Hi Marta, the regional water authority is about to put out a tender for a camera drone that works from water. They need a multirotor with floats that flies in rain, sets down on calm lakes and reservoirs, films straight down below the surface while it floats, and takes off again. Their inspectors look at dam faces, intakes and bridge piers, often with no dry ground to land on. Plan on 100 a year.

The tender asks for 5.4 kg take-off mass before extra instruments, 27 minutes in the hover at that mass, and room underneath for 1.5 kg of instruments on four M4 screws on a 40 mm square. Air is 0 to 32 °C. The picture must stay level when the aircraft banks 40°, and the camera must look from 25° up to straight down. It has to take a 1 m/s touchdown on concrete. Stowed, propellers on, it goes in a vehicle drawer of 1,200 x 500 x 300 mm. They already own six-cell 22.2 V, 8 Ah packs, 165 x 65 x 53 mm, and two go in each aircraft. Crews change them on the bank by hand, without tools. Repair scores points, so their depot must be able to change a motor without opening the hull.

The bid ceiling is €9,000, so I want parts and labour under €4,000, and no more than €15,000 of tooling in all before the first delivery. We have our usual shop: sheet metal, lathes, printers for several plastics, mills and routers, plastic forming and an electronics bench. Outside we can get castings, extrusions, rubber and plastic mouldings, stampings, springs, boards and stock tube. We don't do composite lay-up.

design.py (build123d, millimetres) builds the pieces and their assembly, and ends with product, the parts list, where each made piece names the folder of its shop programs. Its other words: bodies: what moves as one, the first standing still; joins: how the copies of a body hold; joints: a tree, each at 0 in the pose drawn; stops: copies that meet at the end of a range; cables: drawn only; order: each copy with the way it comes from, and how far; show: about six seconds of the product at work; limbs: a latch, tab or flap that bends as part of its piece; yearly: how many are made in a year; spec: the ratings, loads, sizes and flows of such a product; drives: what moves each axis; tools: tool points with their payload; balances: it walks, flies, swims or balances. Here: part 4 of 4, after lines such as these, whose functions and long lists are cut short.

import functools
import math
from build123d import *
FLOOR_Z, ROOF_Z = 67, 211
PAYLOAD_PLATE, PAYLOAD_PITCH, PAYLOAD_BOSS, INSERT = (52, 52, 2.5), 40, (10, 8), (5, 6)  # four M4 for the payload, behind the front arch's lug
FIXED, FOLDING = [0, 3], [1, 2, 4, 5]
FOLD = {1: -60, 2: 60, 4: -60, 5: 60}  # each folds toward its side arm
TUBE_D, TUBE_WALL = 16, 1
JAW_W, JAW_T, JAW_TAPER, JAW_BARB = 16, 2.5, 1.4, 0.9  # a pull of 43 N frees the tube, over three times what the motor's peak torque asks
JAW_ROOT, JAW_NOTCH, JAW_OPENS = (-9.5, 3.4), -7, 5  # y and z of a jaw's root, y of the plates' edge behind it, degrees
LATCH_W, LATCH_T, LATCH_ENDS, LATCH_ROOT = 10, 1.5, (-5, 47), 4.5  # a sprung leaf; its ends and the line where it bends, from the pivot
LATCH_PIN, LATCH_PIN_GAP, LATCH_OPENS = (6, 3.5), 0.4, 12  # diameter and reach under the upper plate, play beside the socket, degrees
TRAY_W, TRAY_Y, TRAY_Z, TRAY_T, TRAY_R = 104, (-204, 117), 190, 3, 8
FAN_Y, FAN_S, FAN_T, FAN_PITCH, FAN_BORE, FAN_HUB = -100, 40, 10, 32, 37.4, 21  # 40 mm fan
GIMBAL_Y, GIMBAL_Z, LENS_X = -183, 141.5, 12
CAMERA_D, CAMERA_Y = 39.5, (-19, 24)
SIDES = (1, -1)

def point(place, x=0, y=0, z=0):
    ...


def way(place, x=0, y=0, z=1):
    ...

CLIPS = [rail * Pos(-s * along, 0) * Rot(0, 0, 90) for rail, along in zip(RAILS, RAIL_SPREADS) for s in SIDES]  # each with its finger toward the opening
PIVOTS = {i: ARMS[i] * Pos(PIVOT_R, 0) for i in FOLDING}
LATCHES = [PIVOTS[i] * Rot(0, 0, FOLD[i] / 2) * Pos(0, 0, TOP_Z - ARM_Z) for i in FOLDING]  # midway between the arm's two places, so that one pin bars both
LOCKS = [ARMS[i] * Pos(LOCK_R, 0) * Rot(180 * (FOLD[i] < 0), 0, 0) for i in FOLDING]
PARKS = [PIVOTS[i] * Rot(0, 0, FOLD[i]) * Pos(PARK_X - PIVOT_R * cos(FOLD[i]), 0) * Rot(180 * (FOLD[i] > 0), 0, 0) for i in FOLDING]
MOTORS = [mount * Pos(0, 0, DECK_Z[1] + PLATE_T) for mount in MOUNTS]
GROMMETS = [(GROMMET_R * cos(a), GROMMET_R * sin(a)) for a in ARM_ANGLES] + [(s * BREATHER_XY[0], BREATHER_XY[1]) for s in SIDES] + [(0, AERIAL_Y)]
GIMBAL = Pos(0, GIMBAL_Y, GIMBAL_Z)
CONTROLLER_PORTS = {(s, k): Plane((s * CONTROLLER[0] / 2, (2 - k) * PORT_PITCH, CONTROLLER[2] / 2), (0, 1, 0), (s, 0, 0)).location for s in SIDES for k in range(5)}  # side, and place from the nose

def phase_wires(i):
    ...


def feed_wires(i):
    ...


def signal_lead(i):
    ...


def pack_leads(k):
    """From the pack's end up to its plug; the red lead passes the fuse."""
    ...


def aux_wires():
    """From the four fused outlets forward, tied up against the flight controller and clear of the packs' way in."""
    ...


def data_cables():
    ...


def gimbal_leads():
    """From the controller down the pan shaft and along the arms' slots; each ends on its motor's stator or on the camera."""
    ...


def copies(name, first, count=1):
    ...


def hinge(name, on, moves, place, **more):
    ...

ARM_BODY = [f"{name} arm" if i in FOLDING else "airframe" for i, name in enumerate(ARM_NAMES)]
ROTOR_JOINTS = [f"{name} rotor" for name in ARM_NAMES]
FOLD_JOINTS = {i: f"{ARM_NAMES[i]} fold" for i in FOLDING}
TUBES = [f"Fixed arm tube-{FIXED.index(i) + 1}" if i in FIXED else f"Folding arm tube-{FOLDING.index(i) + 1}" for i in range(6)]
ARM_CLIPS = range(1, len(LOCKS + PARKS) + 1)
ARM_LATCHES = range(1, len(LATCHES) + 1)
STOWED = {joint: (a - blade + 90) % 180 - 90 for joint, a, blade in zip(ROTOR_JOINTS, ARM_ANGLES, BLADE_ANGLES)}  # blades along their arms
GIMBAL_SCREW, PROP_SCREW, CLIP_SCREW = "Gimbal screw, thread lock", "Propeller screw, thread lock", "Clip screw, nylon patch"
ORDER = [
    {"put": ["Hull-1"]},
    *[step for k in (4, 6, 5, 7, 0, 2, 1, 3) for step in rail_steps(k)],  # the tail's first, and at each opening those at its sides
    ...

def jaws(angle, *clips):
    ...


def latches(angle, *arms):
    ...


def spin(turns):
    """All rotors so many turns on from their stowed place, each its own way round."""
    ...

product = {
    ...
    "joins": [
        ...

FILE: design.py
        *[[name, "Hull-1", "glue"] for name in (  # marine sealant shuts every hole; it also fills the grommets and the cover round their wires, and beds the gaskets on the wall's uneven inside
            "Cable cover-1", "Clear grommet-1", *copies("Sink gasket", 1, 6), *copies("Grommet", 1, len(GROMMETS)),
        )],
        *[[f"Sink gasket-{k}", f"Heat sink-{k}", "glue"] for k in range(1, 7)],
        *[[name, "Hull-1", "stake"] for name in copies("Rivet nut", 1, 2)],
        *[[f"Beam nut-{k + 1}", f"Roof beam-{k // 2 + 1}", "press"] for k in range(4)],
        *[[name, "Payload plate-1", "press"] for name in copies("Payload insert", 1, 4)],
        ["Right breather tube-1", "Grommet-7", "glue"], ["Left breather tube-1", "Grommet-8", "glue"], ["Aerial-1", "Grommet-9", "glue"],
        *[[name, "Battery pan-1", "glue"] for name in copies("Breather clip", 1, 2) + copies("Battery pad", 1, 8) + copies("Edge trim", 1, 4)],
        *[[a, b, "glue"] for k in (1, 2) for a, b in ((f"Float strip-{k}", "Hull-1"), (f"Pull loop-{k}", f"Battery-{k}"))],  # self-adhesive
        *[[f"Float-{k}", f"Float strip-{k}", "glue"] for k in (1, 2)],  # hook-and-loop, which pulls off
        *[[f"Battery-{k // 4 + 1}", f"Battery pad-{k + 1}", "glue"] for k in range(8)],  # hook-and-loop, which 30 N on the pull loop peels
        *[[f"Battery strap-{k}", name, "tie"] for k in (1, 2) for name in ("Battery pan-1", f"Battery-{k}")],
        *[[tie, name, "tie"] for tie in copies("Cable tie", 1, 2) for name in ("Tray-1", "Flight controller-1")],
        ["Status lamp-1", "Lamp post-1", "glue"], ["Radio link-1", "Tray-1", "glue"],  # hook-and-loop
        *[[name, "Distribution board-1", "solder"] for name in copies("Battery socket", 1, 2) + copies("Feed socket", 1, 6) + copies("Outlet socket", 1, 4)],
        *[[f"{plug}-{k}", f"{socket}-{k}", "press"] for plug, socket, count in (  # sprung contacts, which pull apart
            ("Battery plug", "Battery socket", 2), ("Feed plug", "Feed socket", 6), ("Outlet plug", "Outlet socket", 4), ("Motor plug", "Speed controller", 6), ("Camera plug", "Camera", 1),
        ) for k in range(1, count + 1)],
        *[[name, "Flight controller-1", "press"] for name in copies("Signal plug", 1, len(CONTROLLER_PORTS))],
        *[[f"Float plug-{k}", f"Float-{k}", "glue"] for k in (1, 2)],  # contact adhesive for polyethylene foam
        ["Front leg arch-1", "Leg mount-1", "snap"], ["Rear leg arch-1", "Leg mount-2", "snap"],
        *[[f"Foot pad-{k + 1}", f"{('Front', 'Rear')[k // 2]} leg arch-1", "glue"] for k in range(4)],  # contact adhesive
        *[[TUBES[i], f"Fold socket-{k}", "glue"] for k, i in enumerate(FOLDING, 1)],  # the fixed tubes are squeezed by their clamp halves, and pinned
        *[[tube, f"Motor mount-{k}", "glue"] for k, tube in enumerate(TUBES, 1)],
        ["Receiver case lid-1", "Receiver case base-1", "glue"],  # push fit and sealant
        ["Receiver case base-1", "Upper centre plate-1", "glue"], ["Satellite receiver-1", "Receiver case base-1", "glue"], ["Gimbal controller-1", "Gimbal plate-1", "glue"],  # foam tape
        *[[name, "Tray-1", "glue"] for name in ("Flight controller-1", "Power module-1")],  # foam tape
        *[[f"Thermal pad-{k}", f"{name}-{k}", "glue"] for k in range(1, 7) for name in ("Heat sink", "Speed controller")],  # self-adhesive
        *[[name, plate, "snap"] for name in copies("Damper", 1, 4) for plate in ("Tray-1", "Gimbal plate-1")],
        ["Cable bush-1", "Camera cradle-1", "glue"],
    ],
    "joints": [
        *[hinge(FOLD_JOINTS[i], "airframe", ARM_BODY[i], PIVOTS[i], range=sorted((0, FOLD[i])), after={**STOWED, **jaws(JAW_OPENS, k, k + 4), **latches(LATCH_OPENS, k)}, holds_by=[f"Arm clip-{k}", TUBES[i]]) for k, i in enumerate(FOLDING, 1)],
        *[hinge(joint, ARM_BODY[i], joint, MOTORS[i]) for i, joint in enumerate(ROTOR_JOINTS)],
        hinge("pan", "airframe", "pan link", GIMBAL, range=[-90, 90]),
        hinge("roll", "pan link", "roll link", GIMBAL * Rot(-90, 0, 0), range=[-45, 45]),
        hinge("tilt", "roll link", "camera", GIMBAL * Rot(0, -90, 0), range=[-90, 30]),
        hinge("fan", "airframe", "fan", Pos(0, FAN_Y, TRAY_Z)),
        *[hinge(f"clip {k}", "airframe", f"clip {k}", place, holds_by=[f"Turn clip-{k}", f"{CLIP_SCREW}-{k}"]) for k, place in enumerate(CLIPS, 1)],
    ],
    "limbs": [
        {"name": name, "of": f"Arm clip-{k}", "box": [[-JAW_W, JAW_ROOT[0] - 1.4, min(s * JAW_ROOT[1], s * TUBE_D)], [JAW_W, TUBE_D, max(s * JAW_ROOT[1], s * TUBE_D)]],
         "at": list(point(place, 0, JAW_ROOT[0], s * JAW_ROOT[1])), "axis": list(way(place, s, 0, 0)), "range": [0, JAW_OPENS]}
        for k, place in zip(ARM_CLIPS, LOCKS + PARKS) for name, s in zip(jaws(0, k), SIDES)
    ] + [
        {"name": name, "of": f"Arm latch-{k}", "box": [[LATCH_ROOT, -LATCH_W, -LATCH_W], [LATCH_ENDS[1] + 1, LATCH_W, LATCH_W]],
         "at": list(point(place, LATCH_ROOT)), "axis": list(way(place, 0, -1, 0)), "range": [0, LATCH_OPENS]}
        for k, name, place in zip(ARM_LATCHES, latches(0, *ARM_LATCHES), LATCHES)
    ],
    "stops": [{"joint": FOLD_JOINTS[i], "at": at, "between": [TUBES[i], f"Arm clip-{k + n}"]} for k, i in enumerate(FOLDING, 1) for at, n in ((0, 0), (FOLD[i], 4))],
    "drives": [
        *[{"joint": joint, "by": [f"Motor stator-{i + 1}", f"Motor bell-{i + 1}"], "rated": 0.32, "peak": 0.54, "speed": 46620} for i, joint in enumerate(ROTOR_JOINTS)],
        *[{"joint": joint, "by": [f"Gimbal motor stator-{k}", f"Gimbal motor rotor-{k}"], "rated": 0.03, "peak": 0.07, "speed": speed} for k, (joint, speed) in enumerate((("pan", 180), ("roll", 120), ("tilt", 120)), 1)],
    ],
    "tools": [{"on": "Payload plate-1", "at": [0, 0, FLOOR_Z - PAYLOAD_BOSS[1]], "payload_kg": 1.5}, {"on": "Camera-1", "at": [LENS_X, GIMBAL_Y + CAMERA_Y[0] + 3, GIMBAL_Z], "payload_kg": 0}],
    "cables": [
        *[wire for i in range(6) for wire in (*phase_wires(i), *feed_wires(i), signal_lead(i))],
        *pack_leads(0), *pack_leads(1), *aux_wires(), *data_cables(), *gimbal_leads(),
    ],
    "order": ORDER,
    "show": [
        {"move": {**spin(2), "fan": 720}, "seconds": 1, "steady": True},
        {"move": {**spin(5), "fan": 1800, "pan": 50, "roll": 25, "tilt": -30}, "seconds": 1.2, "steady": True},
        {"move": {**spin(8), "fan": 2880, "pan": -50, "roll": -25, "tilt": -30}, "seconds": 1.2, "steady": True},
        {"move": {**spin(10), "fan": 3600, "pan": 0, "roll": 0, "tilt": -90}, "seconds": 1},
        {"move": {**latches(LATCH_OPENS, *ARM_LATCHES), **jaws(JAW_OPENS, *ARM_CLIPS)}, "seconds": 0.2},
        {"move": {**{FOLD_JOINTS[i]: FOLD[i] for i in FOLDING}, "tilt": 0}, "seconds": 1.2},
        {"move": {FOLD_JOINTS[i]: 0 for i in FOLDING}, "seconds": 1},
        {"move": {**latches(0, *ARM_LATCHES), **jaws(0, *ARM_CLIPS)}, "seconds": 0.2},
    ],
    "spec": {"grams": 5400, "volts": 22.2, "watts": 800, "run_hours": 0.45, "use": "outdoor, wet", "celsius": [0, 32], "rpm": 7770},
}
